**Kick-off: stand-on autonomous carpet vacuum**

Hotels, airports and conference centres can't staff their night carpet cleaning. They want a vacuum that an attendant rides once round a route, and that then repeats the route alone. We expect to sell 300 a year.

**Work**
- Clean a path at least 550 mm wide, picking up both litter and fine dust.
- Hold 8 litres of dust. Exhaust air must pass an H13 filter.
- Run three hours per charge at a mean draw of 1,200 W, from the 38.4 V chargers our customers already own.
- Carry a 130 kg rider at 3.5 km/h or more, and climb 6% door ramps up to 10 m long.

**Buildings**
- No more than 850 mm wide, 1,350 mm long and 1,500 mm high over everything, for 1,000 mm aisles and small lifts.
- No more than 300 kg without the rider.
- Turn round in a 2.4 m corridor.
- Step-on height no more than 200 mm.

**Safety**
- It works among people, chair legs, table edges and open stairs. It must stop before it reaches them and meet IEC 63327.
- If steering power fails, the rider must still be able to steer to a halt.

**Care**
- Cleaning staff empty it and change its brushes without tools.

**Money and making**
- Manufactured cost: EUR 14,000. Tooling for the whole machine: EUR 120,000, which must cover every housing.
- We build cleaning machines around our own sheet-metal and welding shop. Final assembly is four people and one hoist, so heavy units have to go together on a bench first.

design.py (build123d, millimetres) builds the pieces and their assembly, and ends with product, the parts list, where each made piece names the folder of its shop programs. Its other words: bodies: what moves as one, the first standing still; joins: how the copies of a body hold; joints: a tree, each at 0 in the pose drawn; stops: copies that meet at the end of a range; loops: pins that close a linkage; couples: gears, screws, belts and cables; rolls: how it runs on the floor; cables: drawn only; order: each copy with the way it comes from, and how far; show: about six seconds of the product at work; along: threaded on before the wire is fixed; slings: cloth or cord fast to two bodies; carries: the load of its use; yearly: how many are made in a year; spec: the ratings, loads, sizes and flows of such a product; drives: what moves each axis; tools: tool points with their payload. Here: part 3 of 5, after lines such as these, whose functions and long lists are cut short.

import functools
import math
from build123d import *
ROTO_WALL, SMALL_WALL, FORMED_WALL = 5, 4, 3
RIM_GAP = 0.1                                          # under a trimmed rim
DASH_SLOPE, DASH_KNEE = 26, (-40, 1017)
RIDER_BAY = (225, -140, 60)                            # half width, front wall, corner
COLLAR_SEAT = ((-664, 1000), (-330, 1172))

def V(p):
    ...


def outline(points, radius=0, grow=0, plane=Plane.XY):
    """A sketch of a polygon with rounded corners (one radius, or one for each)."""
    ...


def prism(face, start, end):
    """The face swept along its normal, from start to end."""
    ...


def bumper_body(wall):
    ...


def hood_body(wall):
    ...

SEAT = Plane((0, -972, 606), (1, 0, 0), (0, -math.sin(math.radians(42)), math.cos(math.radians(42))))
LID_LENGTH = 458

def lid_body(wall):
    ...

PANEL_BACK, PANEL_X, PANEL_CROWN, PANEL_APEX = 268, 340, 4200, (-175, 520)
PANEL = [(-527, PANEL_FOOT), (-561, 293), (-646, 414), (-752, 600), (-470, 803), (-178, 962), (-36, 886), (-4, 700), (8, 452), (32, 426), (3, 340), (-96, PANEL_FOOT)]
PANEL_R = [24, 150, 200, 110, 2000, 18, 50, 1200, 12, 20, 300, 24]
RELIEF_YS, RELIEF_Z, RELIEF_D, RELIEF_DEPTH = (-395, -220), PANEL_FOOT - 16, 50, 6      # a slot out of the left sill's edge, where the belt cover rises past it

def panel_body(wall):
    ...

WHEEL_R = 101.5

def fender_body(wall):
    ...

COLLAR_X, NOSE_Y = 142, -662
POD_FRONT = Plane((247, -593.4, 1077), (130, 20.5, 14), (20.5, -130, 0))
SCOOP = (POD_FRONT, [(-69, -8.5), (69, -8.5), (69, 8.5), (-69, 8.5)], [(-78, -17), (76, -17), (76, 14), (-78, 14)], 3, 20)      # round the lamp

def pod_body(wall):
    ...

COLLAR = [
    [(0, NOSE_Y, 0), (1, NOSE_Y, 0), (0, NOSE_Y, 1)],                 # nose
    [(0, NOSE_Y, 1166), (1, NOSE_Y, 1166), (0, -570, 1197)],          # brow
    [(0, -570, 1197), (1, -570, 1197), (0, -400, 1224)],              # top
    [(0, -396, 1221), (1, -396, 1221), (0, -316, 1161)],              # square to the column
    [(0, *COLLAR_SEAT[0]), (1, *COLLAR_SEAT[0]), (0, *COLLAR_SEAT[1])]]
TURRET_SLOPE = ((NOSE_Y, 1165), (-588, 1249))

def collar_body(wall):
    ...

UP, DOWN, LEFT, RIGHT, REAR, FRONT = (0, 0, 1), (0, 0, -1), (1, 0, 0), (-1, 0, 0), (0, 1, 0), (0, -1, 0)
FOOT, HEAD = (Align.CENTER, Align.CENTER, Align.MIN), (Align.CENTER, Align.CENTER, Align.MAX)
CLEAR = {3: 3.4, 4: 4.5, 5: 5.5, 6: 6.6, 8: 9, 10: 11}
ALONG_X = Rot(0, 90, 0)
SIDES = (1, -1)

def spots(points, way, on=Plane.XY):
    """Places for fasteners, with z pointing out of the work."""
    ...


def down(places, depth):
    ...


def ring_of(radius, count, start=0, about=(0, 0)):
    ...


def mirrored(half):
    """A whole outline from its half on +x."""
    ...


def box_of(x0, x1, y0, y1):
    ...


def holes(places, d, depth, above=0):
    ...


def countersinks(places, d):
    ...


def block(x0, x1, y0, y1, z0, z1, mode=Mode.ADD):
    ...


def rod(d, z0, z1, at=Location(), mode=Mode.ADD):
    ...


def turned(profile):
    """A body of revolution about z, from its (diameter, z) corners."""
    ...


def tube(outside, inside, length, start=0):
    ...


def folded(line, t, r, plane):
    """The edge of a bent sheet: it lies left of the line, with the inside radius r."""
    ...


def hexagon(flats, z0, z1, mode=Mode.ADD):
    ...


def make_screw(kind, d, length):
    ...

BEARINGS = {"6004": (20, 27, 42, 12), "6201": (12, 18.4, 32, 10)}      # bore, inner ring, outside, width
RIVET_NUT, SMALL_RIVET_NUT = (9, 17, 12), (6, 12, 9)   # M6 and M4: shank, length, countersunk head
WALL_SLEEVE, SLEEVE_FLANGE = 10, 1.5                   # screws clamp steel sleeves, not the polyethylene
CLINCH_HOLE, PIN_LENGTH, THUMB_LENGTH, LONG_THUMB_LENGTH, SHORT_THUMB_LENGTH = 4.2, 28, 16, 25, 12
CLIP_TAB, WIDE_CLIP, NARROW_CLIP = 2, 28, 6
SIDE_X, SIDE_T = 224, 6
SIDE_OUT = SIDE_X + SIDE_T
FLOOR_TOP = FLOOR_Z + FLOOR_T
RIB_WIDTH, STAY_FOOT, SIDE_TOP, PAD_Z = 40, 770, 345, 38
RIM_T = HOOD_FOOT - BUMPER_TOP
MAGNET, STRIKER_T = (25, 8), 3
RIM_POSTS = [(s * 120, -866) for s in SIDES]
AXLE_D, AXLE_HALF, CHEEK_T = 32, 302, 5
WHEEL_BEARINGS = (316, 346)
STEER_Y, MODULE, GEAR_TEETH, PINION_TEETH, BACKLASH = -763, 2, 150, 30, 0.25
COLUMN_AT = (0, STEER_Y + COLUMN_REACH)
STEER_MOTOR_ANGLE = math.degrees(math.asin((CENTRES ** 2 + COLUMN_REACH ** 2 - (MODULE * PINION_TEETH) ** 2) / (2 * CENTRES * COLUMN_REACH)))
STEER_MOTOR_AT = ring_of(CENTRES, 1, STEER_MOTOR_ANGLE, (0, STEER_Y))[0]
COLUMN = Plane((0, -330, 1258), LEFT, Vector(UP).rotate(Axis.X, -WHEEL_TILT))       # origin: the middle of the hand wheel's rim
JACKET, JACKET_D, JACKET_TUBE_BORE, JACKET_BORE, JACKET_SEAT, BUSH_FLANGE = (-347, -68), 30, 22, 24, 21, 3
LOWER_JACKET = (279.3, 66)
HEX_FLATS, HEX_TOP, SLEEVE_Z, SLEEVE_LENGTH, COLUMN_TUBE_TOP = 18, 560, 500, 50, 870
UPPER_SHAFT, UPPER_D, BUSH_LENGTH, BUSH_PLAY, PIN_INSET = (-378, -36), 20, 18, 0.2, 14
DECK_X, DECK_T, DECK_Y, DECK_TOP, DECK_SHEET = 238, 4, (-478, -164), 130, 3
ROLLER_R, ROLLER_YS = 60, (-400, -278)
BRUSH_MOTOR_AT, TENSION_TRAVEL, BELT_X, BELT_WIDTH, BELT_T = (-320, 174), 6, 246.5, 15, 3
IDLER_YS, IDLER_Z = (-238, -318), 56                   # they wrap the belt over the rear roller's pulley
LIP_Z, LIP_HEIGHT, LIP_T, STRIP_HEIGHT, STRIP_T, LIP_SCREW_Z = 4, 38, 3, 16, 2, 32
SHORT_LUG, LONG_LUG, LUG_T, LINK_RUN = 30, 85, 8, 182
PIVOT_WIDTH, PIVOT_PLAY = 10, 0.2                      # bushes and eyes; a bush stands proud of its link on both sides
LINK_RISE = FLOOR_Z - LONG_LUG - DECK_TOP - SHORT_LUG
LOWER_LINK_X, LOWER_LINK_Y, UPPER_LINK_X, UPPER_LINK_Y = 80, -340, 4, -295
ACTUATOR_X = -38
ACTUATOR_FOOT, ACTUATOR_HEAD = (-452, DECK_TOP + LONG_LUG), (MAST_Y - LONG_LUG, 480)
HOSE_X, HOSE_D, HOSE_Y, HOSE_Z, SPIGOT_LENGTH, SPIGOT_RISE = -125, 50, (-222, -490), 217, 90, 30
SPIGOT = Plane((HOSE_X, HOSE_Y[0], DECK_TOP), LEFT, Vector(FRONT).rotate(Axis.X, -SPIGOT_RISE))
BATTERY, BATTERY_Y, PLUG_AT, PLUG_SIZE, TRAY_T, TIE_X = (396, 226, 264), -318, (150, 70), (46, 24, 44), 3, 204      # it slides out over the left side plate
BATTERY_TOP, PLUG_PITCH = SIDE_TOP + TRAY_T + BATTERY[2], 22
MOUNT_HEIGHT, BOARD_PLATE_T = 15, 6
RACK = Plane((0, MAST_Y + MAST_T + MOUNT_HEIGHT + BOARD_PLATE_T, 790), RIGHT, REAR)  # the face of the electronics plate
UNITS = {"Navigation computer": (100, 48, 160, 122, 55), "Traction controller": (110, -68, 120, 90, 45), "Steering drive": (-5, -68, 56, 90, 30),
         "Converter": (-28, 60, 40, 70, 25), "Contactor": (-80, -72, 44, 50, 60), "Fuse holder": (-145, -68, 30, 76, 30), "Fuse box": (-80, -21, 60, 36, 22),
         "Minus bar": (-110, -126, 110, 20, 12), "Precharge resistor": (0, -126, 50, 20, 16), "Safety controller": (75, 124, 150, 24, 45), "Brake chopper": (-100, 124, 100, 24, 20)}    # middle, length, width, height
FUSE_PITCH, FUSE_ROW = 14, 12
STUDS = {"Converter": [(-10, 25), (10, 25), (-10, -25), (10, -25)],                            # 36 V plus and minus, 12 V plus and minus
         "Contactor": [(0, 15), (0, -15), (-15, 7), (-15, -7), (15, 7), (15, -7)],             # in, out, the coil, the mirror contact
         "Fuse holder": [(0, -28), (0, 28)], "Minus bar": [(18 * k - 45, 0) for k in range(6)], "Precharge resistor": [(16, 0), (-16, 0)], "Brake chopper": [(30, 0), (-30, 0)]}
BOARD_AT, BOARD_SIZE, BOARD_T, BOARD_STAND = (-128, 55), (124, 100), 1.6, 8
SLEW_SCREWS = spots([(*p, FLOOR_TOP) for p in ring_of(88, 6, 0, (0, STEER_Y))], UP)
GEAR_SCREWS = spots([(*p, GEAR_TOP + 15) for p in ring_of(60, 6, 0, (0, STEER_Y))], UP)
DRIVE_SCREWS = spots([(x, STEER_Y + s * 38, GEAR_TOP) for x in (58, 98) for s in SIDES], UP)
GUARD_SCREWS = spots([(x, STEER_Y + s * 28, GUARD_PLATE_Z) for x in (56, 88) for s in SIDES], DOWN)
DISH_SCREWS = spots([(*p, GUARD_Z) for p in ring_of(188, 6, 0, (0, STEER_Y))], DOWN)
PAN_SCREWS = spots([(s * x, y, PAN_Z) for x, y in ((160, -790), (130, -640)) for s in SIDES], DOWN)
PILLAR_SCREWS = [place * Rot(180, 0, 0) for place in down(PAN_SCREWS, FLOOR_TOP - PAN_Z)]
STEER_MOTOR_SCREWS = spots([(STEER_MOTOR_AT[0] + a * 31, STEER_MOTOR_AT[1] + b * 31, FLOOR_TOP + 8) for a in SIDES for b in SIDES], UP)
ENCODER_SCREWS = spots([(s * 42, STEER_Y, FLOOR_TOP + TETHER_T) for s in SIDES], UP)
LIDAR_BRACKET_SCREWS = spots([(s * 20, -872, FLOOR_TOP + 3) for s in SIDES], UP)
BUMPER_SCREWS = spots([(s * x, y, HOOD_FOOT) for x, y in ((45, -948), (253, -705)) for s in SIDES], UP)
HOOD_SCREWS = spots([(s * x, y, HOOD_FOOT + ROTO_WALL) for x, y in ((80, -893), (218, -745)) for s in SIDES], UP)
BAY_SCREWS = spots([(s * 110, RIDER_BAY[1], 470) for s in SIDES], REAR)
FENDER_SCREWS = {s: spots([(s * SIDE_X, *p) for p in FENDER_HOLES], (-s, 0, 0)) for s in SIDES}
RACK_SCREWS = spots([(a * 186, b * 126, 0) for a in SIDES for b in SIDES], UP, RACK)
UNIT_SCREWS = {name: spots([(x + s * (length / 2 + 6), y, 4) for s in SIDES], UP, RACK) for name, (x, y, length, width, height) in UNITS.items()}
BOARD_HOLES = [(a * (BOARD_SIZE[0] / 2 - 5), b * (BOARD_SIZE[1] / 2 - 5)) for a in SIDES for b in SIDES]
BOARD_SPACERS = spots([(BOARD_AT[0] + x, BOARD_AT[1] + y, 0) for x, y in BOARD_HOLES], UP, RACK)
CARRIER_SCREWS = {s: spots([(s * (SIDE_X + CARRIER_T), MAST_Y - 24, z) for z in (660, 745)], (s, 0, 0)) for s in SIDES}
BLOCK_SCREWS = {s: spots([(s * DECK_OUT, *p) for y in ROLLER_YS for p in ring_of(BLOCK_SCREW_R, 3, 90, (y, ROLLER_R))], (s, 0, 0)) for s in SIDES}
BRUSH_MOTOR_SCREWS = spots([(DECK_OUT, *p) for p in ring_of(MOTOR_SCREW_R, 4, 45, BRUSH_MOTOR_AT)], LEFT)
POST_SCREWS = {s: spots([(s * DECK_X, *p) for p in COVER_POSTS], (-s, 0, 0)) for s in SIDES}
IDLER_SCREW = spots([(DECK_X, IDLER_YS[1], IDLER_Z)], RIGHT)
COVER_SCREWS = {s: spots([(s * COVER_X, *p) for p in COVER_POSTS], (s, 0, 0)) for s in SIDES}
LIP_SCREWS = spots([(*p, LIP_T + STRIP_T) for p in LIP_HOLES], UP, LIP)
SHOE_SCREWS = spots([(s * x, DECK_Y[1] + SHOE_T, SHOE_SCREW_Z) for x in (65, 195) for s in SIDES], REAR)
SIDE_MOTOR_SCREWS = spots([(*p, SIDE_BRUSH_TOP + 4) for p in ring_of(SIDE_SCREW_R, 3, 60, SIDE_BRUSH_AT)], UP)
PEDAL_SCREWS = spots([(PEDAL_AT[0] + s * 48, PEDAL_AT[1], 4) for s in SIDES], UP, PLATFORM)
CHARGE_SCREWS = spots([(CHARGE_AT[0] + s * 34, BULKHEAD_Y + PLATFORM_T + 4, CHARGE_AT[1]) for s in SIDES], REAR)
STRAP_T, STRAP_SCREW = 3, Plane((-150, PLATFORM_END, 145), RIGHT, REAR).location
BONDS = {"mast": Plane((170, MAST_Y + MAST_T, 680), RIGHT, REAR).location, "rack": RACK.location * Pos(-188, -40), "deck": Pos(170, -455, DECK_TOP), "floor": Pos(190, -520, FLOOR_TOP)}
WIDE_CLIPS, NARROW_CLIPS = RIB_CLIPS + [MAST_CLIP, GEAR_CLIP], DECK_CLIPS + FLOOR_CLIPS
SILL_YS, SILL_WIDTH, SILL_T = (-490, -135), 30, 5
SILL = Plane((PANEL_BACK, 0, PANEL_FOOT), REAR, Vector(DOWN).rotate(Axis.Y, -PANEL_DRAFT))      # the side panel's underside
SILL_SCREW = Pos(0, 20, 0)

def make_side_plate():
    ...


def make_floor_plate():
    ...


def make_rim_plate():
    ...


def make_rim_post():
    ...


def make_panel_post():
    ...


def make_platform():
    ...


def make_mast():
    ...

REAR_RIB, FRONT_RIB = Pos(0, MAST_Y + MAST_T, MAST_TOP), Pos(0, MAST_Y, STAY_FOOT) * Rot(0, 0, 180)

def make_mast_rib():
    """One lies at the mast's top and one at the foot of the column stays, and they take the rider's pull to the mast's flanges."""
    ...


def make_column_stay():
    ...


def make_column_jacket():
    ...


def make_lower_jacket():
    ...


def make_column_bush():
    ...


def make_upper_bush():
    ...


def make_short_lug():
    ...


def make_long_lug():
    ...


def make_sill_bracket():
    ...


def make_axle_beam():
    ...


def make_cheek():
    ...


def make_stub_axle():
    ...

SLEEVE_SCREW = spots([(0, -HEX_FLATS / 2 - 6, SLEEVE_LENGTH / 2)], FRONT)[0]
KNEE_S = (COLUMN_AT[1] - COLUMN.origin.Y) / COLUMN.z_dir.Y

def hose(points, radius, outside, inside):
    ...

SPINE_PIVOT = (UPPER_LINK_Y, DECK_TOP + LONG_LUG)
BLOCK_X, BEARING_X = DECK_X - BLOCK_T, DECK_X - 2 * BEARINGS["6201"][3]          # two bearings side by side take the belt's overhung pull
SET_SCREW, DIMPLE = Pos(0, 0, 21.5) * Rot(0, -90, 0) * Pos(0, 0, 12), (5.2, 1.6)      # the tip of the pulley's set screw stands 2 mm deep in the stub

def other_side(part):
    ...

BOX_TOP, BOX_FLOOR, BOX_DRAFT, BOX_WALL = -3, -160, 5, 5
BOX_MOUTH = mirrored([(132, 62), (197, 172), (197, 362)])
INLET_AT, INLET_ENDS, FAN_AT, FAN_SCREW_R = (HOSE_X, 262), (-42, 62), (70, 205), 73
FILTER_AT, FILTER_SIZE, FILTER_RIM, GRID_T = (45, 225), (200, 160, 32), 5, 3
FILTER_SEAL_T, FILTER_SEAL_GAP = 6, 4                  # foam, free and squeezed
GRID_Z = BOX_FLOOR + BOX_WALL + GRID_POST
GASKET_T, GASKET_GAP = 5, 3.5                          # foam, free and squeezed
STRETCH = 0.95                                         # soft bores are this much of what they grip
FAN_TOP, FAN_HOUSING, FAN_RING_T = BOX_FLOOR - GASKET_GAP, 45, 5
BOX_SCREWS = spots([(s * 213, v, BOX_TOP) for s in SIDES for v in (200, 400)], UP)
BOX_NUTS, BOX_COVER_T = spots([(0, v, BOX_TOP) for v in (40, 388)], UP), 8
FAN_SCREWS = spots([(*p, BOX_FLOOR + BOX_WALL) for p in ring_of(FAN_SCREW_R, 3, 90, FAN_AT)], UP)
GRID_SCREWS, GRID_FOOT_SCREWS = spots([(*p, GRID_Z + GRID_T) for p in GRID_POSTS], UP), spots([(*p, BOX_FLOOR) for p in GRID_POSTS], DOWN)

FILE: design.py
def make_inlet_spigot():
    low, high = INLET_ENDS
    return turned([(44, low), (HOSE_D - 2, low), (HOSE_D, low + 2), (HOSE_D, -4), (60, -4), (60, 0), (HOSE_D, 0), (HOSE_D, high - 2), (HOSE_D - 2, high), (44, high)])


HOSE_END = SEAT.from_local_coords((*INLET_AT, BOX_FLOOR - 8))
HOSE_KNEE = HOSE_END + SEAT.z_dir * ((HOSE_Y[1] - HOSE_END.Y) / SEAT.z_dir.Y)


def make_hose():
    foot = SPIGOT.offset(SPIGOT_LENGTH - 30)
    crest = SPIGOT.from_local_coords((0, 0, (HOSE_Z - DECK_TOP) / SPIGOT.z_dir.Z))
    with BuildPart() as p:
        add(hose([tuple(foot.origin), tuple(crest), (HOSE_X, HOSE_Y[1], HOSE_Z), tuple(HOSE_KNEE), tuple(HOSE_END)], 70, HOSE_D + 6, HOSE_D))
        for cuff, grip in ((foot.location, 30), (Plane(HOSE_END, z_dir=-SEAT.z_dir).location, 34)):
            add(cuff * tube(HOSE_D + 12, HOSE_D + 2, 28, 1))
            add(cuff * tube(HOSE_D + 4, STRETCH * HOSE_D, grip))
    return p.part


def make_bag():
    floor = GRID_Z + GRID_T + 3
    with BuildPart() as p:
        for wall, mode in ((0, Mode.ADD), (1.5, Mode.SUBTRACT)):
            with BuildPart(mode=Mode.PRIVATE) as pillow:
                extrude(outline(BOX_MOUTH, 45, -20 - wall, Plane.XY.offset(floor + wall)), 110 - 2 * wall)
                fillet(pillow.faces().sort_by(Axis.Z)[-1].edges() + pillow.faces().sort_by(Axis.Z)[0].edges(), 16 - wall)
            add(pillow.part, mode=mode)
        rod(68, floor - 2, floor + 2, Pos(*INLET_AT))
        rod(HOSE_D - 1.2, floor - 2, floor + 4, Pos(*INLET_AT), Mode.SUBTRACT)
    return p.part


def make_motor_filter():
    length, width, height = FILTER_SIZE
    with BuildPart() as p:
        Box(length, width, height - 6, align=FOOT)
        Box(length - 2 * FILTER_RIM, width - 2 * FILTER_RIM, 3, align=FOOT, mode=Mode.SUBTRACT)
        with GridLocations(length - 12, width - 12, 2, 2):
            with Locations((0, 0, height - 6)):
                Box(12, 12, 6, align=FOOT)
    return p.part


def make_filter_seal():
    """At its free thickness, about the middle of the gap between cassette and floor."""
    length, width, height = FILTER_SIZE
    with BuildPart() as p:
        Box(length, width, FILTER_SEAL_T)
        Box(length - 2 * FILTER_RIM, width - 2 * FILTER_RIM, FILTER_SEAL_T, mode=Mode.SUBTRACT)
    return p.part


FAN_GASKET = (124, 84, GASKET_T)
FAN_OUTLET = (20, 12)                                  # width and height of each window


def make_fan_gasket():
    return tube(*FAN_GASKET)


def make_fan_case():
    with BuildPart() as p:
        add(turned([(42, 0), (126, 0), (130, -2), (130, -FAN_HOUSING), (84, -FAN_HOUSING), (84, -126), (76, -130), (0, -130), (0, -120.2), (46.2, -120.2), (46.2, -62), (10.1, -62),
                    (10.1, -58), (76, -58), (76, -41), (124, -41), (124, -3), (42, -3)]))
        with Locations((0, 0, -FAN_HOUSING - 1)):
            with PolarLocations(40, 8):
                Box(10, *FAN_OUTLET, align=HEAD, mode=Mode.SUBTRACT)
    return p.part


def make_fan_rotor():
    with BuildPart() as p:
        add(turned([(0, -120.1), (46, -120.1), (46, -62.1), (10, -62.1), (10, -26), (110, -26), (110, -24), (16, -24), (12, -14), (0, -14)]))
        with BuildSketch(Plane.XY.offset(-24)):
            with PolarLocations(38, 9):
                Rectangle(34, 1.5, 35)
        extrude(amount=18)
    return p.part


def make_fan_ring():
    with BuildPart() as p:
        add(tube(164, 116, FAN_RING_T, -FAN_RING_T))
        holes(spots([(*q, 0) for q in ring_of(FAN_SCREW_R, 3, 90)], UP), 5, FAN_RING_T)
    return p.part


def make_exhaust_filter():
    return turned([(STRETCH * 84, -70), (112, -70), (112, 0), (96, 0), (96, -60), (STRETCH * 84, -60)])


# ---------------------------------------------------------------- battery and electronics
def make_battery_tray():
    y = BATTERY[1] / 2 + TRAY_T + 2
    with BuildPart() as p:
        extrude(folded([(-y, 24), (-y, 0), (y, 0), (y, 24)], TRAY_T, TRAY_T, Plane.YZ), SIDE_OUT, both=True)
        holes(spots([(s * TIE_X, 0, TRAY_T) for s in SIDES], UP), CLEAR[8], TRAY_T)
    return p.part


def make_battery():
    length, width, height = BATTERY
    with BuildPart() as p:
        extrude(outline(box_of(-length / 2, length / 2, -width / 2, width / 2), 12), height)
        chamfer(p.edges().filter_by(Plane.XY), 4)
        with Locations((*PLUG_AT, height)):
            Box(*PLUG_SIZE[:2], 20, align=HEAD, mode=Mode.SUBTRACT)
        with Locations(*[(s * length / 2, 0, height - 60) for s in SIDES]):      # handles
            Box(40, 110, 30, mode=Mode.SUBTRACT)
    return p.part


def make_battery_plug():
    with BuildPart() as p:
        Box(*PLUG_SIZE, align=FOOT)
        holes(spots([(s * PLUG_PITCH / 2, 0, PLUG_SIZE[2]) for s in SIDES], UP), 8.5, PLUG_SIZE[2])      # its leads reach the poles in the socket's floor
    return p.part


def make_hold_down_bar():
    with BuildPart() as p:
        extrude(outline(box_of(-TIE_X - 10, TIE_X + 10, -20, 20), 6), 5)
        holes(spots([(s * TIE_X, 0, 5) for s in SIDES], UP), CLEAR[8], 5)
    return p.part


def make_rubber_mount():
    return turned([(0, -6), (6, -6), (6, 0), (20, 0), (20, MOUNT_HEIGHT), (6, MOUNT_HEIGHT), (6, MOUNT_HEIGHT - 8), (0, MOUNT_HEIGHT - 8)])


def make_electronics_plate():
    own = lambda places: [RACK.location.inverse() * place for place in places]
    with BuildPart() as p:
        extrude(outline(box_of(-200, 200, -138, 138), 8), -BOARD_PLATE_T)
        holes(own(RACK_SCREWS), CLEAR[6], BOARD_PLATE_T)
        holes(own(sum(UNIT_SCREWS.values(), [])), 4, 4 + BOARD_PLATE_T)
        holes(own(BOARD_SPACERS), 3, BOARD_PLATE_T)
        holes(own([BONDS["rack"]]), 5, BOARD_PLATE_T)
    return p.part


def make_unit(name):
    """A cased unit with two ears: the fuse box has four blade fuses between its terminals, the controllers a row of keyed sockets and fins, the others studs."""
    length, width, height = UNITS[name][2:]
    with BuildPart() as p:
        extrude(outline(box_of(-length / 2 - 12, length / 2 + 12, -9, 9), 5), 4)
        extrude(outline(box_of(-length / 2, length / 2, -width / 2, width / 2), 4), height)
        if name == "Fuse box":
            for x in (FUSE_PITCH * (k - 1.5) for k in range(4)):
                block(x - 2, x + 2, -7, 7, height, height + 12)
                for s in SIDES:
                    rod(6, height, height + 10, Pos(x, s * FUSE_ROW))
        elif name in STUDS:
            for at in STUDS[name]:
                rod(8, height, height + 10, Pos(*at))
        else:
            for k in range(int(length // 12) if width > 50 else 0):
                block(8 - length / 2 + 11 * k, 14 - length / 2 + 11 * k, 26 - width / 2, width / 2, height - 8, height, Mode.SUBTRACT)
            for k in range(int(length // 26)):
                block(5 - length / 2 + 25 * k, 24 - length / 2 + 25 * k, 6 - width / 2, 18 - width / 2, height - 8, height, Mode.SUBTRACT)
        holes(spots([(s * (length / 2 + 6), 0, 4) for s in SIDES], UP), CLEAR[4], 4)
    return p.part


def make_board_spacer():
    with BuildPart() as p:
        hexagon(5.5, 0, BOARD_STAND)
        rod(3, -4, 0)
        rod(3, 2, BOARD_STAND, mode=Mode.SUBTRACT)
    return p.part


def make_tool_board():
    with BuildPart() as p:
        Box(*BOARD_SIZE, BOARD_T, align=FOOT)
        holes(spots([(*q, BOARD_T) for q in BOARD_HOLES], UP), 3.2, BOARD_T)
    return p.part


# ---------------------------------------------------------------- the covers as pieces, and what they carry
def slope_plane(start, end):
    """The plane through two points (y, z) of a side view; its y runs from the first to the second."""
    return Plane((0, *start), LEFT, (0, start[1] - end[1], end[0] - start[0]))


def flipped(plane):
    """A plane's twin on the other side of the machine; its x runs the other way."""
    twin = lambda v: (-v.X, v.Y, v.Z)
    return Plane(twin(plane.origin), twin(-plane.x_dir), twin(plane.z_dir))


def on_both_sides(plane, face, depth):
    return [(plane, face, depth), (flipped(plane), face.mirror(Plane.YZ), depth)]


def oblong(length, width):
    return outline(box_of(-length / 2, length / 2, -width / 2, width / 2), width / 2 - 1.5)


PLINTH, SLOPE = slope_plane(*COLLAR_SEAT), slope_plane(*TURRET_SLOPE)
DASH = Plane(Vector(0, *DASH_KNEE) + Vector(0, -184, 0).rotate(Axis.X, -DASH_SLOPE), LEFT, Vector(UP).rotate(Axis.X, -DASH_SLOPE))
LAMP_SIZE, LENS_SIZE, LAMP_BOW, PANEL_GAP, PLATE_T = (136, 16), (122, 7), 12, 4, 2
HOOD_LAMP = Plane((190, -914, 423), Vector(LEFT).rotate(Axis.Z, 42), Vector(FRONT).rotate(Axis.Z, 42))
HOOD_SLOT = Plane(HOOD_LAMP.location * Pos(0, 0, -14) * Rot(0, 4, 0))                               # off square, to be cut with the hood on its flank
POD_LAMP = POD_FRONT.offset(-SCOOP[3])
TIP_X, TIP_Z = 352, 1103
TIP = Plane((TIP_X, 0, TIP_Z), REAR, (95, 0, 6))                                                    # the pod's end; its x is the machine's y
UNDER = Plane((TIP_X, 0, TIP_Z), REAR, (79, 0, -97))
ANTENNA = slope_plane(COLLAR[2][0][1:], COLLAR[2][2][1:]).location * Pos(-70, 135)
HINGE_X, HINGE_HEIGHT, HINGE_WIDTH, LEAF_REACH, LID_SWING = 194, 82, 42, 19, 90
HINGE_SEATS = [Plane((0, LID_LENGTH + s * LEAF_REACH, height), LEFT, Vector(UP).rotate(Axis.X, -tilt)) for s, height, tilt in ((1, 67.4, 7.8), (-1, 71.1, 4.1))]      # on the hood, on the lid
FRONT_EYE, SIDE_EYE = Plane((0, NOSE_Y, 1132), LEFT, FRONT).location, TIP.location * Pos(-490, 51)
SIDE_DEPTH_CAMERA = UNDER.location * Pos(-467, -25)
TOP_LIDAR, LOW_LIDAR = SLOPE.location * Pos(0, 47, PLATE_T), Pos(0, -1000, 222) * Rot(180, 0, 0)
SHELF_Z, FINS = 1101, (38, 86, -669, -628, 1020, 1099)
DISPLAY_AT, DISPLAY_SIZE, DASH_T = (130, 0), (150, 96), 3          # beside the hand wheel's rim
CONTROLS = {"Key switch": (-110, 0), "Stop button": (-165, 0), "Direction switch": (-60, 22), "Horn button": (-17, 22), "Sounder": (26, 22)}
PAD_AT, PAD_SIZE, SHIM_T = (SIDE_X + 25, -742, PAD_Z), (50, 116, 16), 4        # shims take up the scatter of the moulded bumper

COLLAR_SCREWS = spots([(s * 82, t, -ROTO_WALL) for s in SIDES for t in (72, 235)], DOWN, PLINTH)
DASH_SCREWS = spots([(a * 214, b * 48, DASH_T) for a in SIDES for b in SIDES], UP, DASH)
POD_HOLES, POD_CABLE = [(-492, 1152), (-478, 1118), (-454, 1132)], (-525, 1125)
POD_SCREWS = {s: spots([(s * (COLLAR_X + 0.1 + SMALL_WALL), *p) for p in POD_HOLES], (s, 0, 0)) for s in SIDES}
PLATE_SCREWS = spots([(s * 46, t, PLATE_T) for s in SIDES for t in (22, 98)], UP, SLOPE)
GUARD_FOOT_SCREWS = spots([(s * 18, 93, 2 * PLATE_T) for s in SIDES], UP, SLOPE)
LIDAR_SCREWS = spots([(a * 23, b * 23, 7) for a in SIDES for b in SIDES], UP)
CLINCH_NUTS = [place * Rot(180, 0, 0) for place in down([TOP_LIDAR * place for place in LIDAR_SCREWS], 7 + PLATE_T) + down(GUARD_FOOT_SCREWS, 2 * PLATE_T)]
EYE_SCREWS = spots([(s * 20, -8, PLATE_T) for s in SIDES], UP)
MODULE_SCREWS = spots([(s * 20, 0, PLATE_T) for s in SIDES], UP)
SHELF_SCREWS = spots([(s * 22, -638, SHELF_Z) for s in SIDES], UP)
FLANGE_SCREWS = spots([(-494, -54, PLATE_T), (-482, -64, PLATE_T)], UP, UNDER)
FIN_PITCH, FIN_BASE = 14.2, 5
FIN_SCREWS = spots([(FIN_BASE, 0, s * 2 * FIN_PITCH) for s in SIDES], LEFT)
FIN_BANKS = [Pos(0, (FINS[2] + FINS[3]) / 2, (FINS[4] + FINS[5]) / 2) * Rot(0, turn, 0) * Pos(FINS[0], 0, 0) for turn in (0, 180)]
DISPLAY_SCREWS = spots([(a * 69, b * 38, 0) for a in SIDES for b in SIDES], DOWN)
PAD_SCREWS = spots([(13, s * 28, -PAD_SIZE[2]) for s in SIDES], DOWN)
PADS = [Pos(s * PAD_AT[0], *PAD_AT[1:]) * Rot(0, 0, 90 - 90 * s) for s in SIDES]

HOOD_FLOOR = mirrored([(100, -872), (160, -830), (196, -770), (200, -640), (345, -640), (345, 11), (244, 11), (244, RIDER_BAY[1] - 4.5)])
HOOD_WINDOWS = [(Plane((0, 0, 400), LEFT, DOWN), outline([(x, -y) for x, y in HOOD_FLOOR], 12), 56),
                (SEAT.offset(120), outline(box_of(-320, 320, -40, LID_LENGTH)), 120),
                *on_both_sides(Plane.YZ.offset(345), outline(PANEL, PANEL_R, PANEL_GAP), 83),
                (PLINTH.offset(10), outline(box_of(-58, 58, 105, 318), 12), 24),
                (DASH.offset(10), outline(box_of(-204, 204, -44, 44), 10), 20),
                *on_both_sides(HOOD_SLOT.offset(26), oblong(*LAMP_SIZE), 42)]
COLLAR_WINDOWS = [(Plane(PLINTH.offset(-10).origin, RIGHT, -PLINTH.z_dir), outline(mirrored([(92, -20), (92, 48), (58, 48), (58, 318)]), 7), 30),
                  (Plane((0, NOSE_Y - 10, 0), LEFT, FRONT), outline(mirrored([(92, 990), (92, 1103), (28, 1103), (28, 1152)]), 7), 28),
                  (SLOPE.offset(10), outline(box_of(-32, 32, 17, 101), 7), 17)]
POD_WINDOWS = [(Plane.YZ.offset(360), outline([(-494, 1074), (-440, 1074), (-440, 1128), (-478, 1173), (-507, 1173), (-516, 1160), (-516, 1136), (-494, 1112)], 6.5), 56),
               (POD_LAMP.offset(10), oblong(*LAMP_SIZE), 18)]


def hinge_screws(leaf, wall):
    return [Pos(s * HINGE_X, 0, 0) * place for s in SIDES for place in spots([(a * 11, 0, -wall) for a in SIDES], DOWN, HINGE_SEATS[leaf])]


def for_nuts(places, nut, depth):
    return places, nut[0], depth, nut[2]


def bumper_holes():
    """Each group of drilled holes: places, diameter, depth and, for rivet nuts, countersink."""
    return [for_nuts(down(BUMPER_SCREWS, RIM_T) + [pad * place for pad in PADS for place in down(PAD_SCREWS, PAD_SIZE[2] + SHIM_T)], RIVET_NUT, 8)]


def hood_holes():
    outside = lambda places: [place * Pos(0, 0, -ROTO_WALL) * Rot(180, 0, 0) for place in places]
    return [(outside(HOOD_SCREWS + COLLAR_SCREWS) + BAY_SCREWS, WALL_SLEEVE + 0.2, 8), for_nuts(down(DASH_SCREWS, DASH_T), RIVET_NUT, 8),
            (outside([SEAT.location * place for place in hinge_screws(0, ROTO_WALL)]), CLEAR[4], 8),
            (outside(down(BUMPER_SCREWS, -ROTO_WALL)), 14, 8)]      # the bumper's screws come out through these

def fender_holes():
    return [for_nuts(down(FENDER_SCREWS[1], SIDE_T), RIVET_NUT, 7)]


def collar_holes():
    sides = [place for s in SIDES for place in down(POD_SCREWS[s], SMALL_WALL + 0.1)]
    return [for_nuts(down(COLLAR_SCREWS, ROTO_WALL) + sides, RIVET_NUT, 7), for_nuts(down(PLATE_SCREWS, PLATE_T), SMALL_RIVET_NUT, 7), ([ANTENNA], 22, 7),
            ([Plane((s * COLLAR_X, *POD_CABLE), z_dir=(s, 0, 0)).location for s in SIDES], 20, 7), ([COLUMN.location * Pos(0, 0, -60)], JACKET_D + 4, 24)]


def pod_holes():
    root = lambda points: spots([(COLLAR_X + 0.1, *p) for p in points], RIGHT)
    return [(root(POD_HOLES), WALL_SLEEVE + 0.2, 7), (root([POD_CABLE]), 20, 7), for_nuts(down(FLANGE_SCREWS, PLATE_T), SMALL_RIVET_NUT, 7)]


def lid_holes():
    return [([place * Pos(0, 0, -FORMED_WALL) * Rot(180, 0, 0) for place in hinge_screws(1, FORMED_WALL)], CLEAR[4], 6)]


def panel_holes():
    return [([Pos(0, y, 0) * SILL.location * SILL_SCREW for y in SILL_YS], CLEAR[5], 6)]


def cover(body, wall, windows, drilled):
    """A shell less its windows (the plane that the cutter comes from, an outline, a depth) and holes; the offcuts fall out."""
    with BuildPart() as cutters:
        for plane, face, depth in windows:
            add(Solid.extrude(plane * face.faces()[0], plane.z_dir * -depth))
        for places, d, depth, *head in drilled:
            mouth = [(head[0] + 2, 1), (d, (d - head[0]) / 2)] if head else [(d, 1)]
            add([place * turned([(0, 1), *mouth, (d, -depth), (0, -depth)]) for place in places])
    with BuildPart() as p:
        add(body(0))
        add(body(wall), mode=Mode.SUBTRACT)
        add(cutters.part, mode=Mode.SUBTRACT)
        add(p.solids().sort_by(SortBy.VOLUME)[-1], mode=Mode.REPLACE)
    return p.part


def make_bumper():
    return cover(bumper_body, ROTO_WALL, [], bumper_holes())


def make_hood():
    half = lambda wall: hood_body(wall).split(Plane.YZ.offset(-wall / 5))
    with BuildPart() as p:
        add(cover(half, ROTO_WALL, HOOD_WINDOWS, hood_holes()))
        mirror(about=Plane.YZ)
    return p.part


def make_lid():
    hinge_line, rim = (Plane.XZ.offset(0.5 - LID_LENGTH), outline(box_of(-300, 300, -10, 100)), 140), (Plane.XY.offset(RIM_GAP), outline(box_of(-300, 300, -20, 600)), 10)
    return cover(lid_body, FORMED_WALL, [hinge_line, rim], lid_holes())


def make_collar():
    return cover(collar_body, SMALL_WALL, COLLAR_WINDOWS, collar_holes())


def make_side_panel_left():
    with BuildSketch() as relief:
        SlotCenterPoint((sum(RELIEF_YS) / 2, RELIEF_Z), (RELIEF_YS[1], RELIEF_Z), RELIEF_D)
    return cover(panel_body, FORMED_WALL, [(Plane.YZ.offset(PANEL_BACK + RELIEF_DEPTH), relief.sketch, RELIEF_DEPTH + 1)], panel_holes())


@functools.cache
def make_fender_left():
    return cover(fender_body, SMALL_WALL, [], fender_holes())


@functools.cache
def make_pod_left():
    return cover(pod_body, SMALL_WALL, POD_WINDOWS, pod_holes())


def make_side_panel_right():
    return other_side(cover(panel_body, FORMED_WALL, [], panel_holes()))


def make_fender_right():
    return other_side(make_fender_left())


def make_pod_right():
    return other_side(make_pod_left())


def make_tip_pad():
    width, length, height = PAD_SIZE
    with BuildPart() as p:
        extrude(outline([(-length / 2, 0), (height - length / 2, -height), (length / 2 - height, -height), (length / 2, 0)], plane=Plane.YZ), width / 2, both=True)
        holes(PAD_SCREWS, CLEAR[6], height)
        countersinks(PAD_SCREWS, 6)
    return p.part


def make_pad_shim():
    """The usual thickness; it slides in from the side."""
    with BuildPart() as p:
        with BuildSketch():
            add(outline(box_of(-5, PAD_SIZE[0] / 2, -42, 42), 3))
            with Locations(*[(place.position.X - 15, place.position.Y) for place in PAD_SCREWS]):
                SlotCenterToCenter(30, 7, mode=Mode.SUBTRACT)
        extrude(amount=SHIM_T)
    return p.part


def make_striker():
    with BuildPart() as p:
        rod(30, 0, STRIKER_T)
    return p.part


def make_magnet():
    d, height = MAGNET
    return turned([(0, 0), (d, 0), (d, height), (0, height)])


def hinge_leaf(leaf):
    """A leaf of the friction hinge on its seat, without the knuckle."""
    seat, way = HINGE_SEATS[leaf], (1, -1)[leaf]
    with BuildPart() as p:
        extrude(outline(box_of(-HINGE_WIDTH / 2, HINGE_WIDTH / 2, -15, 15), 5, plane=seat), (13, 9)[leaf], taper=14)
        rod(13.6, -30, 30, Pos(0, LID_LENGTH, HINGE_HEIGHT) * ALONG_X, Mode.SUBTRACT)
        holes(spots([(s * 11, 0, 0) for s in SIDES], DOWN, seat), 4, (9, 7)[leaf])
    return p.part


def make_hood_leaf():
    axis = Pos(0, LID_LENGTH, HINGE_HEIGHT) * ALONG_X
    with BuildPart() as p:
        add(hinge_leaf(0))
        block(-10.1, 10.1, LID_LENGTH, LID_LENGTH + 11, HINGE_HEIGHT - 2, HINGE_HEIGHT + 10, Mode.SUBTRACT)
        rod(6, -HINGE_WIDTH / 2 - 1, HINGE_WIDTH / 2 + 1, axis)
        for a, b in ((-HINGE_WIDTH / 2, -10.1), (10.1, HINGE_WIDTH / 2)):
            rod(13, a, b, axis)
            block(max(a, -17), min(b, 17), LID_LENGTH, LID_LENGTH + 10, HINGE_HEIGHT - 6, HINGE_HEIGHT - 2)
    return p.part


def make_lid_leaf():
    axis = Pos(0, LID_LENGTH, HINGE_HEIGHT) * ALONG_X
    with BuildPart() as p:
        add(hinge_leaf(1))
        rod(13, -10, 10, axis)
        block(-10, 10, LID_LENGTH - 10, LID_LENGTH, HINGE_HEIGHT - 6, HINGE_HEIGHT - 3)
        block(-4, 4, LID_LENGTH - 2, LID_LENGTH + 2, HINGE_HEIGHT, HINGE_HEIGHT + 9.5)      # stops the lid at 90 degrees
        rod(6.04, -11, 11, axis, Mode.SUBTRACT)
    return p.part


def lamp_body(length, width, front, back, bow):
    with BuildPart() as p:
        add(prism(oblong(length, width), back, front))
        if bow:
            radius = LAMP_SIZE[0] ** 2 / 8 / bow
            rod(2 * radius, -20, 20, Pos(0, 0, -radius + front - 0.01) * Rot(90, 0, 0), Mode.INTERSECT)
    return p.part


def make_lamp_lens(bow):
    return lamp_body(*(size + 0.3 for size in LENS_SIZE), 0, -18, bow)


def make_lamp_housing(bow):
    with BuildPart() as p:
        add(lamp_body(*(size + 0.6 for size in LAMP_SIZE), -1, -26, bow))
        add(prism(oblong(*LENS_SIZE), -18, 0), mode=Mode.SUBTRACT)
    return p.part


def make_sensor_plate():
    end = SLOPE.from_local_coords((0, 106))
    with BuildPart() as p:
        extrude(folded([(FINS[3], SHELF_Z), (NOSE_Y, SHELF_Z), TURRET_SLOPE[0], (end.Y, end.Z)], PLATE_T, 2, Plane.YZ), 60, both=True)
        for s in SIDES:
            add(prism(outline([(s * 60, 6), (s * 53, 106), (s * 70, 106), (s * 70, 6)], plane=SLOPE), -3, 3), mode=Mode.SUBTRACT)
        holes([FRONT_EYE * Pos(0, 0, PLATE_T)], 32.4, PLATE_T)
        holes([FRONT_EYE * place for place in EYE_SCREWS], CLEAR[3], PLATE_T)
        holes(PLATE_SCREWS + SHELF_SCREWS, CLEAR[4], PLATE_T)
        holes([TOP_LIDAR], 16, PLATE_T)
        holes(CLINCH_NUTS, CLINCH_HOLE, PLATE_T)
    return p.part


def make_lidar_guard():
    with BuildPart() as p:
        extrude(folded([(18, 62), (80, 62), (80, 2 * PLATE_T), (101, 2 * PLATE_T)][::-1], PLATE_T, 2, Plane.YZ), 29, both=True)
        extrude(outline(box_of(-29, 29, 18, 101), [12, 12, 3, 3]), 80, mode=Mode.INTERSECT)
        holes([SLOPE.location.inverse() * place for place in GUARD_FOOT_SCREWS], CLEAR[3], PLATE_T)
    return p.part


def make_lidar():
    with BuildPart() as p:
        extrude(outline(box_of(-29, 29, -29, 29), 9), 7)
        add(turned([(0, 7), (50, 7), (50, 11), (47, 12), (40, 52), (37, 55), (0, 55)]))
        holes(LIDAR_SCREWS, CLEAR[3], 7)
    return p.part


def make_lidar_bracket():
    z = LOW_LIDAR.position.Z
    with BuildPart() as p:
        extrude(folded([(-1030, z), (-930, z), (-930, FLOOR_TOP), (-858, FLOOR_TOP)], 3, 3, Plane.YZ), 32, both=True)
        holes(LIDAR_BRACKET_SCREWS, CLEAR[6], 3)
        holes([LOW_LIDAR * place for place in LIDAR_SCREWS], 3, 10)
    return p.part


def make_camera():
    with BuildPart() as p:
        add(turned([(0, -14), (32, -14), (32, 5), (29, 8), (23, 8), (20, 5.5), (14, 5.5), (13, 8.5), (7, 10), (0, 10.3)]))
        extrude(outline(box_of(-23.5, 23.5, -11.5, -4.5), 3), -6)
        holes(EYE_SCREWS, 3, 8)
    return p.part


def make_depth_camera_case():
    x, _, front, back, foot, top = FINS
    with BuildPart() as p:
        block(-x, x, front, back, foot, top)
        block(-x, x, front, -646, foot - 7, foot)
        holes(SHELF_SCREWS, 4, 12)
        holes([bank * place for bank in FIN_BANKS for place in FIN_SCREWS], 3, 14)
    return p.part


def make_depth_camera_front():
    face = Plane((0, FINS[2], 1060), LEFT, FRONT)
    with BuildPart() as p:
        extrude(outline(box_of(-30, 30, -38, 38), 12, plane=face), 16, taper=8)
        for low, high in ((-30, -14), (-10, 10), (14, 30)):
            extrude(outline(box_of(-18, 18, low, high), 4, plane=face.offset(16)), -8, mode=Mode.SUBTRACT)
    return p.part


def fin_section():
    reach, height = FINS[1] - FINS[0], FINS[5] - FINS[4]
    fins = [(x, (k - 2.5) * FIN_PITCH + z) for k in range(6) for x, z in ((FIN_BASE, -3), (reach, -1.2), (reach, 1.2), (FIN_BASE, 3))]
    return [(0, height / 2), (0, -height / 2), (FIN_BASE, -height / 2), *fins, (FIN_BASE, height / 2)]


def make_fin_bank():
    with BuildPart() as p:
        extrude(outline(fin_section(), plane=Plane.XZ), (FINS[3] - FINS[2]) / 2, both=True)
        holes(FIN_SCREWS, CLEAR[3], FIN_BASE)
    return p.part


def make_camera_plate_left():
    top, end = TIP.from_local_coords((0, 90)), UNDER.from_local_coords((0, -72))
    with BuildPart() as p:
        add(prism(folded([(top.X, top.Z), (TIP_X, TIP_Z), (end.X, end.Z)], PLATE_T, 2, Plane.XZ), 410, 540))
        add(prism(outline([(-503, -70), (-416, -70), (-416, 11), (-486, 86), (-534, 56), (-503, 11)], [0, 0, 0, 22, 24, 0], plane=TIP), -80, 5), mode=Mode.INTERSECT)
        holes([SIDE_EYE * Pos(0, 0, PLATE_T)], 32.4, PLATE_T)
        holes([SIDE_EYE * place for place in EYE_SCREWS] + [SIDE_DEPTH_CAMERA * place for place in MODULE_SCREWS], CLEAR[3], PLATE_T)
        holes(FLANGE_SCREWS, CLEAR[4], PLATE_T)
        add(SIDE_DEPTH_CAMERA * prism(outline(box_of(-15, 15, -13, 13), 2), -1, 3), mode=Mode.SUBTRACT)
    return p.part


def make_camera_plate_right():
    return other_side(make_camera_plate_left())


def make_depth_module():
    with BuildPart() as p:
        extrude(outline(box_of(-24, 24, -14, 14), 5), -16)
        extrude(outline(box_of(-14.7, 14.7, -12.7, 12.7), 2), 1.5)
        holes(MODULE_SCREWS, 3, 10)
    return p.part


def make_antenna():
    return turned([(0, -12), (22, -12), (22, 0), (34, 0), (32, 20), (26, 22), (26, 26), (40, 28), (40, 34), (36, 36), (0, 36)])


def make_dash_plate():
    with BuildPart() as p:
        with BuildSketch():
            RectangleRounded(452, 120, 10)
            with Locations(DISPLAY_AT):
                RectangleRounded(124, 80, 4, mode=Mode.SUBTRACT)
            with Locations(*CONTROLS.values()):
                Circle(11.15, mode=Mode.SUBTRACT)      # the 22.3 mm hole of IEC 60947-5-1
        extrude(amount=DASH_T)
        holes([DASH.location.inverse() * place for place in DASH_SCREWS], CLEAR[6], DASH_T)
        holes([Pos(*DISPLAY_AT) * place for place in DISPLAY_SCREWS], CLEAR[3], DASH_T)
    return p.part


def make_display():
    length, width = DISPLAY_SIZE
    with BuildPart() as p:
        extrude(outline(box_of(-length / 2, length / 2, -width / 2, width / 2), 6, plane=Plane.XY.offset(DASH_T)), 9)
        extrude(outline(box_of(-61, 61, -39, 39), 4, plane=Plane.XY.offset(DASH_T)), -28)
        block(-56, 56, -34, 34, DASH_T + 8, DASH_T + 9, Mode.SUBTRACT)
        holes(DISPLAY_SCREWS, 3, DASH_T + 7)
    return p.part


def control_body():
    return turned([(0, -40), (20, -40), (20, -12), (22, -12), (22, DASH_T), (29, DASH_T), (28, DASH_T + 10), (0, DASH_T + 10)])


def make_switch(grip, thickness):
    """A turning switch, with a key or a knob."""
    with BuildPart() as p:
        add(control_body())
        extrude(outline(box_of(-11, 11, DASH_T + 2, DASH_T + grip), 5, plane=Plane.XZ), thickness / 2, both=True)
    return p.part


def make_horn_button():
    with BuildPart() as p:
        add(control_body())
        rod(22, DASH_T + 10, DASH_T + 13)
    return p.part


def make_sounder():
    with BuildPart() as p:
        add(control_body())
        holes(spots([(*q, DASH_T + 10) for q in ring_of(7, 6)], UP), 3, 4)
    return p.part


def make_stop_button():
    return turned([(0, -44), (20, -44), (20, -12), (22, -12), (22, DASH_T), (30, DASH_T), (30, 15), (24, 15), (24, 20), (40, 22), (40, 30), (30, 35), (0, 36)])


# ---------------------------------------------------------------- places
def pair(places):
    """The places on the left, then their twins on the right."""
    return places + [flipped(Plane(place)).location for place in places]


def twins(groups):
    """Groups of drilled holes, for the piece on the right."""
    return [(pair(places)[len(places):], *sizes) for places, *sizes in groups]


def on(frames, places):
    return [frame * place for frame in frames for place in places]


def both(table):
    return table[1] + table[-1]


def meshed(phase, teeth, toward):
    """Where the first tooth of a pinion stands that meshes, in the direction toward, with a gear whose first tooth stands at phase."""
    return toward + 180 + (180 - (phase - toward) * teeth) / PINION_TEETH


def across(place, z):
    return place * Pos(0, 0, z) * ALONG_X * Pos(0, 0, -PIN_LENGTH / 2)


def lug_at(x, pivot, away):
    return Plane((x, *pivot), V(away).cross(V(LEFT)), LEFT).location


OVER, WASHER_T = Rot(180, 0, 0), 1.6
MOTOR_PHASE = meshed(0, GEAR_TEETH, STEER_MOTOR_ANGLE)
COLUMN_PHASE = meshed(MOTOR_PHASE, PINION_TEETH, math.degrees(math.atan2(COLUMN_AT[1] - STEER_MOTOR_AT[1], -STEER_MOTOR_AT[0])))
MOTOR_AXIS, COLUMN_AXIS = Pos(*STEER_MOTOR_AT) * Rot(0, 0, MOTOR_PHASE), Pos(*COLUMN_AT) * Rot(0, 0, COLUMN_PHASE)
ON_COLUMN, ON_SEAT = COLUMN.location, SEAT.location
AXLES = [Plane((0, 0, WHEEL_R), DOWN, (s, 0, 0)).location for s in SIDES]
ROLLERS = [Pos(0, y, ROLLER_R) * ALONG_X for y in ROLLER_YS]
ROLLER_ENDS = [roller * end for roller in ROLLERS for end in (Location(), OVER)]
BRUSH_MOTOR, IDLERS = Pos(DECK_X, *BRUSH_MOTOR_AT) * ALONG_X, [Pos(BELT_X, y, IDLER_Z) * ALONG_X for y in IDLER_YS]
ROLLER_BEARINGS = on(ROLLER_ENDS, [Pos(0, 0, BEARING_X), Pos(0, 0, BEARING_X + BEARINGS["6201"][3])])
FAN = ON_SEAT * Pos(*FAN_AT, FAN_TOP)
FILTER = ON_SEAT * Pos(*FILTER_AT, GRID_Z - FILTER_SIZE[2])
BUSHES = [Pos(*COLUMN_AT, sum(LOWER_JACKET)), Pos(*COLUMN_AT, LOWER_JACKET[0]) * OVER]
UPPER_BUSHES = [ON_COLUMN * Pos(0, 0, JACKET[1]), ON_COLUMN * Pos(0, 0, JACKET[0]) * OVER]
ON_KNEE, ON_DASH = ON_COLUMN * Pos(0, 0, KNEE_S), DASH.location
ON_CONTROL = {name: ON_DASH * Pos(*at) for name, at in CONTROLS.items()}
BATTERY_PLUG = Pos(PLUG_AT[0], BATTERY_Y + PLUG_AT[1], BATTERY_TOP - 20)
# Each link: the face of its lugs, the side it lies on, its pivot on the deck and on the frame
LINKS = [(x, s, (y, z), (y - LINK_RUN, z + LINK_RISE)) for x, s, y, z in (
    (LOWER_LINK_X, 1, LOWER_LINK_Y, DECK_TOP + SHORT_LUG), (-LOWER_LINK_X, -1, LOWER_LINK_Y, DECK_TOP + SHORT_LUG), (UPPER_LINK_X, 1, *SPINE_PIVOT))]
DECK_LUGS = [lug_at(x - s * LUG_T / 2, low, UP) for x, s, low, high in LINKS[:2]] + [lug_at(ACTUATOR_X + LUG_T / 2, ACTUATOR_FOOT, UP)]
FRAME_LUGS = [lug_at(x - s * LUG_T / 2, high, DOWN) for x, s, low, high in LINKS] + [lug_at(ACTUATOR_X + LUG_T / 2, ACTUATOR_HEAD, FRONT)]
DECK_PIVOTS = [spots([(x, *low)], (s, 0, 0))[0] for x, s, low, high in LINKS] + spots([(ACTUATOR_X, *ACTUATOR_FOOT)], RIGHT)
FRAME_PIVOTS = [spots([(x, *high)], (s, 0, 0))[0] for x, s, low, high in LINKS] + spots([(ACTUATOR_X, *ACTUATOR_HEAD)], RIGHT)
LINK_PLACES = [Plane((x + s * (PIVOT_WIDTH + PIVOT_PLAY) / 2, low[0] - LINK_RUN / 2, low[1] + LINK_RISE / 2), (0, -LINK_RUN, LINK_RISE), LEFT).location for x, s, low, high in LINKS]
SILLS = [Pos(0, y, 0) * Rot(0, 0, turn) for turn in (0, 180) for y in SILL_YS]
PANEL_POSTS = pair(spots([(SIDE_OUT, *PANEL_APEX)], LEFT))
HINGES = [ON_SEAT * Pos(s * HINGE_X, 0, 0) for s in SIDES]
EYES, DEPTH_MODULES = [FRONT_EYE] + pair([SIDE_EYE]), pair([SIDE_DEPTH_CAMERA])
WALL_SLEEVES, WASHERS = HOOD_SCREWS + BAY_SCREWS + COLLAR_SCREWS, PAN_SCREWS + down([STRAP_SCREW], -STRAP_T)
RIVET_NUTS = {"Bumper nut": bumper_holes()[0][0], "Fender nut": down(both(FENDER_SCREWS), SIDE_T), "Collar nut": collar_holes()[0][0], "Dash nut": down(DASH_SCREWS, DASH_T),
              "Box nut": on([ON_SEAT], BOX_NUTS), "Plate nut": down(PLATE_SCREWS + pair(FLANGE_SCREWS), PLATE_T)}
LIP_NUTS = [place * OVER for place in down(LIP_SCREWS, STRIP_T + LIP_T + DECK_SHEET)]
SEALING_WASHERS, SEALING_T, LUG_RING_T = on([ON_SEAT], FAN_SCREWS + GRID_FOOT_SCREWS), 1, 1
# Screws in metal, the set screws and the pivot screws are fitted with medium thread locker; thumb screws are not
SCREWS = {
    "Slewing screw": ("ISO4762", 8, 30, SLEW_SCREWS),
    "Gear screw": ("ISO4762", 8, 25, GEAR_SCREWS),
    "Drive screw": ("ISO10642", 10, 30, DRIVE_SCREWS),
    "Guard screw": ("ISO7380", 8, 16, GUARD_SCREWS),
    "Dish screw": ("ISO7380", 5, 8, DISH_SCREWS),
    "Gear guard screw": ("ISO7380", 6, 16, down(PAN_SCREWS, -WASHER_T)),
    "Pillar screw": ("ISO4762", 6, 20, PILLAR_SCREWS),
    "Steering motor screw": ("ISO4762", 6, 16, STEER_MOTOR_SCREWS),
    "Encoder screw": ("ISO4762", 4, 8, ENCODER_SCREWS),
    "Axle screw": ("ISO7380", 8, 16, on(AXLES, [Pos(0, 0, WHEEL_BEARINGS[1] + 14)])),
    "Hand wheel screw": ("ISO7380", 8, 12, [ON_COLUMN * Pos(0, 0, UPPER_SHAFT[1] + 2.5)]),
    "Sleeve screw": ("ISO4026", 6, 6, [COLUMN_AXIS * Pos(0, 0, SLEEVE_Z) * SLEEVE_SCREW]),
    "Pedal screw": ("ISO7380", 5, 10, PEDAL_SCREWS),
    "Socket screw": ("ISO7380", 5, 10, CHARGE_SCREWS),
    "Block screw": ("ISO7380", 5, 16, both(BLOCK_SCREWS)),
    "Brush motor screw": ("ISO7380", 5, 12, BRUSH_MOTOR_SCREWS),
    "Post screw": ("ISO7380", 5, 12, both(POST_SCREWS) + IDLER_SCREW),
    "Cover screw": ("ISO7380", 5, 12, both(COVER_SCREWS)),
    "Set screw": ("ISO4026", 5, 8, on(ROLLERS, [Pos(0, 0, BELT_X) * SET_SCREW])),
    "Lip screw": ("ISO7380", 4, 14, LIP_SCREWS),
    "Shoe screw": ("ISO7380", 4, 12, SHOE_SCREWS),
    "Clip screw": ("ISO7380", 5, 8, down(WIDE_CLIPS + NARROW_CLIPS, -CLIP_TAB)),
    "Bond screw": ("ISO7380", 5, 6, down(BONDS.values(), -LUG_RING_T)),
    "Strap screw": ("ISO7380", 6, 10, down([STRAP_SCREW], -STRAP_T - WASHER_T)),
    "Side motor screw": ("ISO7380", 5, 12, SIDE_MOTOR_SCREWS),
    "Rack screw": ("ISO4762", 6, 12, RACK_SCREWS),
    "Unit screw": ("ISO4762", 4, 10, sum(UNIT_SCREWS.values(), [])),
    "Board screw": ("ISO7380", 3, 6, down(BOARD_SPACERS, -BOARD_STAND - BOARD_T)),
    "Bracket screw": ("ISO4762", 6, 12, LIDAR_BRACKET_SCREWS),
    "Lidar screw": ("ISO7380", 3, 10, on([LOW_LIDAR], LIDAR_SCREWS)),
    "Top lidar screw": ("ISO7380", 3, 12, on([TOP_LIDAR], LIDAR_SCREWS)),
    "Lidar guard screw": ("ISO7380", 3, 6, GUARD_FOOT_SCREWS),
    "Bumper screw": ("ISO10642", 6, 20, BUMPER_SCREWS),
    "Pad screw": ("ISO10642", 6, 35, on(PADS, PAD_SCREWS)),
    "Fender screw": ("ISO7380", 6, 20, both(FENDER_SCREWS)),
    "Hood screw": ("ISO7380", 6, 12, down(HOOD_SCREWS + BAY_SCREWS, -SLEEVE_FLANGE)),
    "Collar screw": ("ISO7380", 6, 20, down(COLLAR_SCREWS, -SLEEVE_FLANGE)),
    "Pod screw": ("ISO7380", 6, 20, down(both(POD_SCREWS), -SLEEVE_FLANGE)),
    "Dash screw": ("ISO7380", 6, 16, DASH_SCREWS),
    "Display screw": ("ISO7380", 3, 8, on([ON_DASH * Pos(*DISPLAY_AT)], DISPLAY_SCREWS)),
    "Camera screw": ("ISO7380", 3, 6, on(EYES, EYE_SCREWS)),
    "Module screw": ("ISO7380", 3, 8, on(DEPTH_MODULES, MODULE_SCREWS)),
    "Shelf screw": ("ISO7380", 4, 10, SHELF_SCREWS),
    "Fin screw": ("ISO4762", 3, 12, on(FIN_BANKS, FIN_SCREWS)),
    "Plate screw": ("ISO7380", 4, 12, PLATE_SCREWS + pair(FLANGE_SCREWS)),
    "Carrier screw": ("ISO7380", 6, 12, both(CARRIER_SCREWS)),
    "Box screw": ("ISO7380", 5, 10, on([ON_SEAT], BOX_SCREWS)),
    "Fan screw": ("ISO4762", 5, 60, down(SEALING_WASHERS[:3], -SEALING_T)),
    "Grid foot screw": ("ISO7380", 5, 16, down(SEALING_WASHERS[3:], -SEALING_T)),
    "Grid screw": ("ISO7380", 5, 10, on([ON_SEAT], GRID_SCREWS)),
    "Sill screw": ("ISO7380", 5, 8, on(SILLS, [SILL.location * SILL_SCREW])),
    "Hood leaf screw": ("ISO7380", 4, 12, on([ON_SEAT], hinge_screws(0, ROTO_WALL))),
    "Lid leaf screw": ("ISO7380", 4, 8, on([ON_SEAT], hinge_screws(1, FORMED_WALL)))}


def screws(name):
    kind, d, length, places = SCREWS[name]
    return [place * make_screw(kind, d, length) for place in places]


def copies(piece, places):
    return [place * piece for place in places]


if __name__ == "__main__":
    large_washer, pivot_bush = tube(24, 8.4, 2), tube(12, 10, PIVOT_WIDTH, PIVOT_PLAY / 2)
    assembly = Compound(children=[
        Location() * make_floor_plate(),  # Floor plate-1
        *copies(make_side_plate(), [Pos(SIDE_X, 0, 0), Pos(-SIDE_OUT, 0, 0)]),  # Side plate
        Location() * make_platform(),  # Platform-1
        Location() * make_mast(),  # Mast-1
        *copies(make_mast_rib(), [REAR_RIB, FRONT_RIB]),  # Mast rib
        Location() * make_rim_plate(),  # Rim plate-1
        *copies(make_rim_post(), [Pos(*p, FLOOR_TOP) for p in RIM_POSTS]),  # Rim post
        *copies(make_panel_post(), PANEL_POSTS),  # Panel post
        *copies(make_sill_bracket(), SILLS),  # Sill bracket
        Pos(0, BATTERY_Y, SIDE_TOP) * make_battery_tray(),  # Battery tray-1
        *copies(make_column_stay(), [Pos(JACKET_D / 2, 0, 0), Pos(-JACKET_D / 2 - 4, 0, 0)]),  # Column stay
        ON_COLUMN * Pos(0, 0, JACKET[0]) * make_column_jacket(),  # Column jacket-1
        Pos(*COLUMN_AT, LOWER_JACKET[0]) * make_lower_jacket(),  # Lower jacket-1
        *copies(make_column_bush(), BUSHES),  # Column bush
        *copies(make_upper_bush(), UPPER_BUSHES),  # Upper bush
        *copies(make_long_lug(), [FRAME_LUGS[0], FRAME_LUGS[1], FRAME_LUGS[3], DECK_LUGS[2]]),  # Long lug
        *copies(make_short_lug(), [FRAME_LUGS[2], *DECK_LUGS[:2]]),  # Short lug
        AXLES[0] * make_axle_beam(),  # Axle beam-1
        *copies(make_cheek(), [Pos(AXLE_HALF - 1 - CHEEK_T, 0, 0), Pos(1 - AXLE_HALF, 0, 0)]),  # Cheek
        *copies(make_stub_axle(), on(AXLES, [Pos(0, 0, AXLE_HALF)])),  # Stub axle
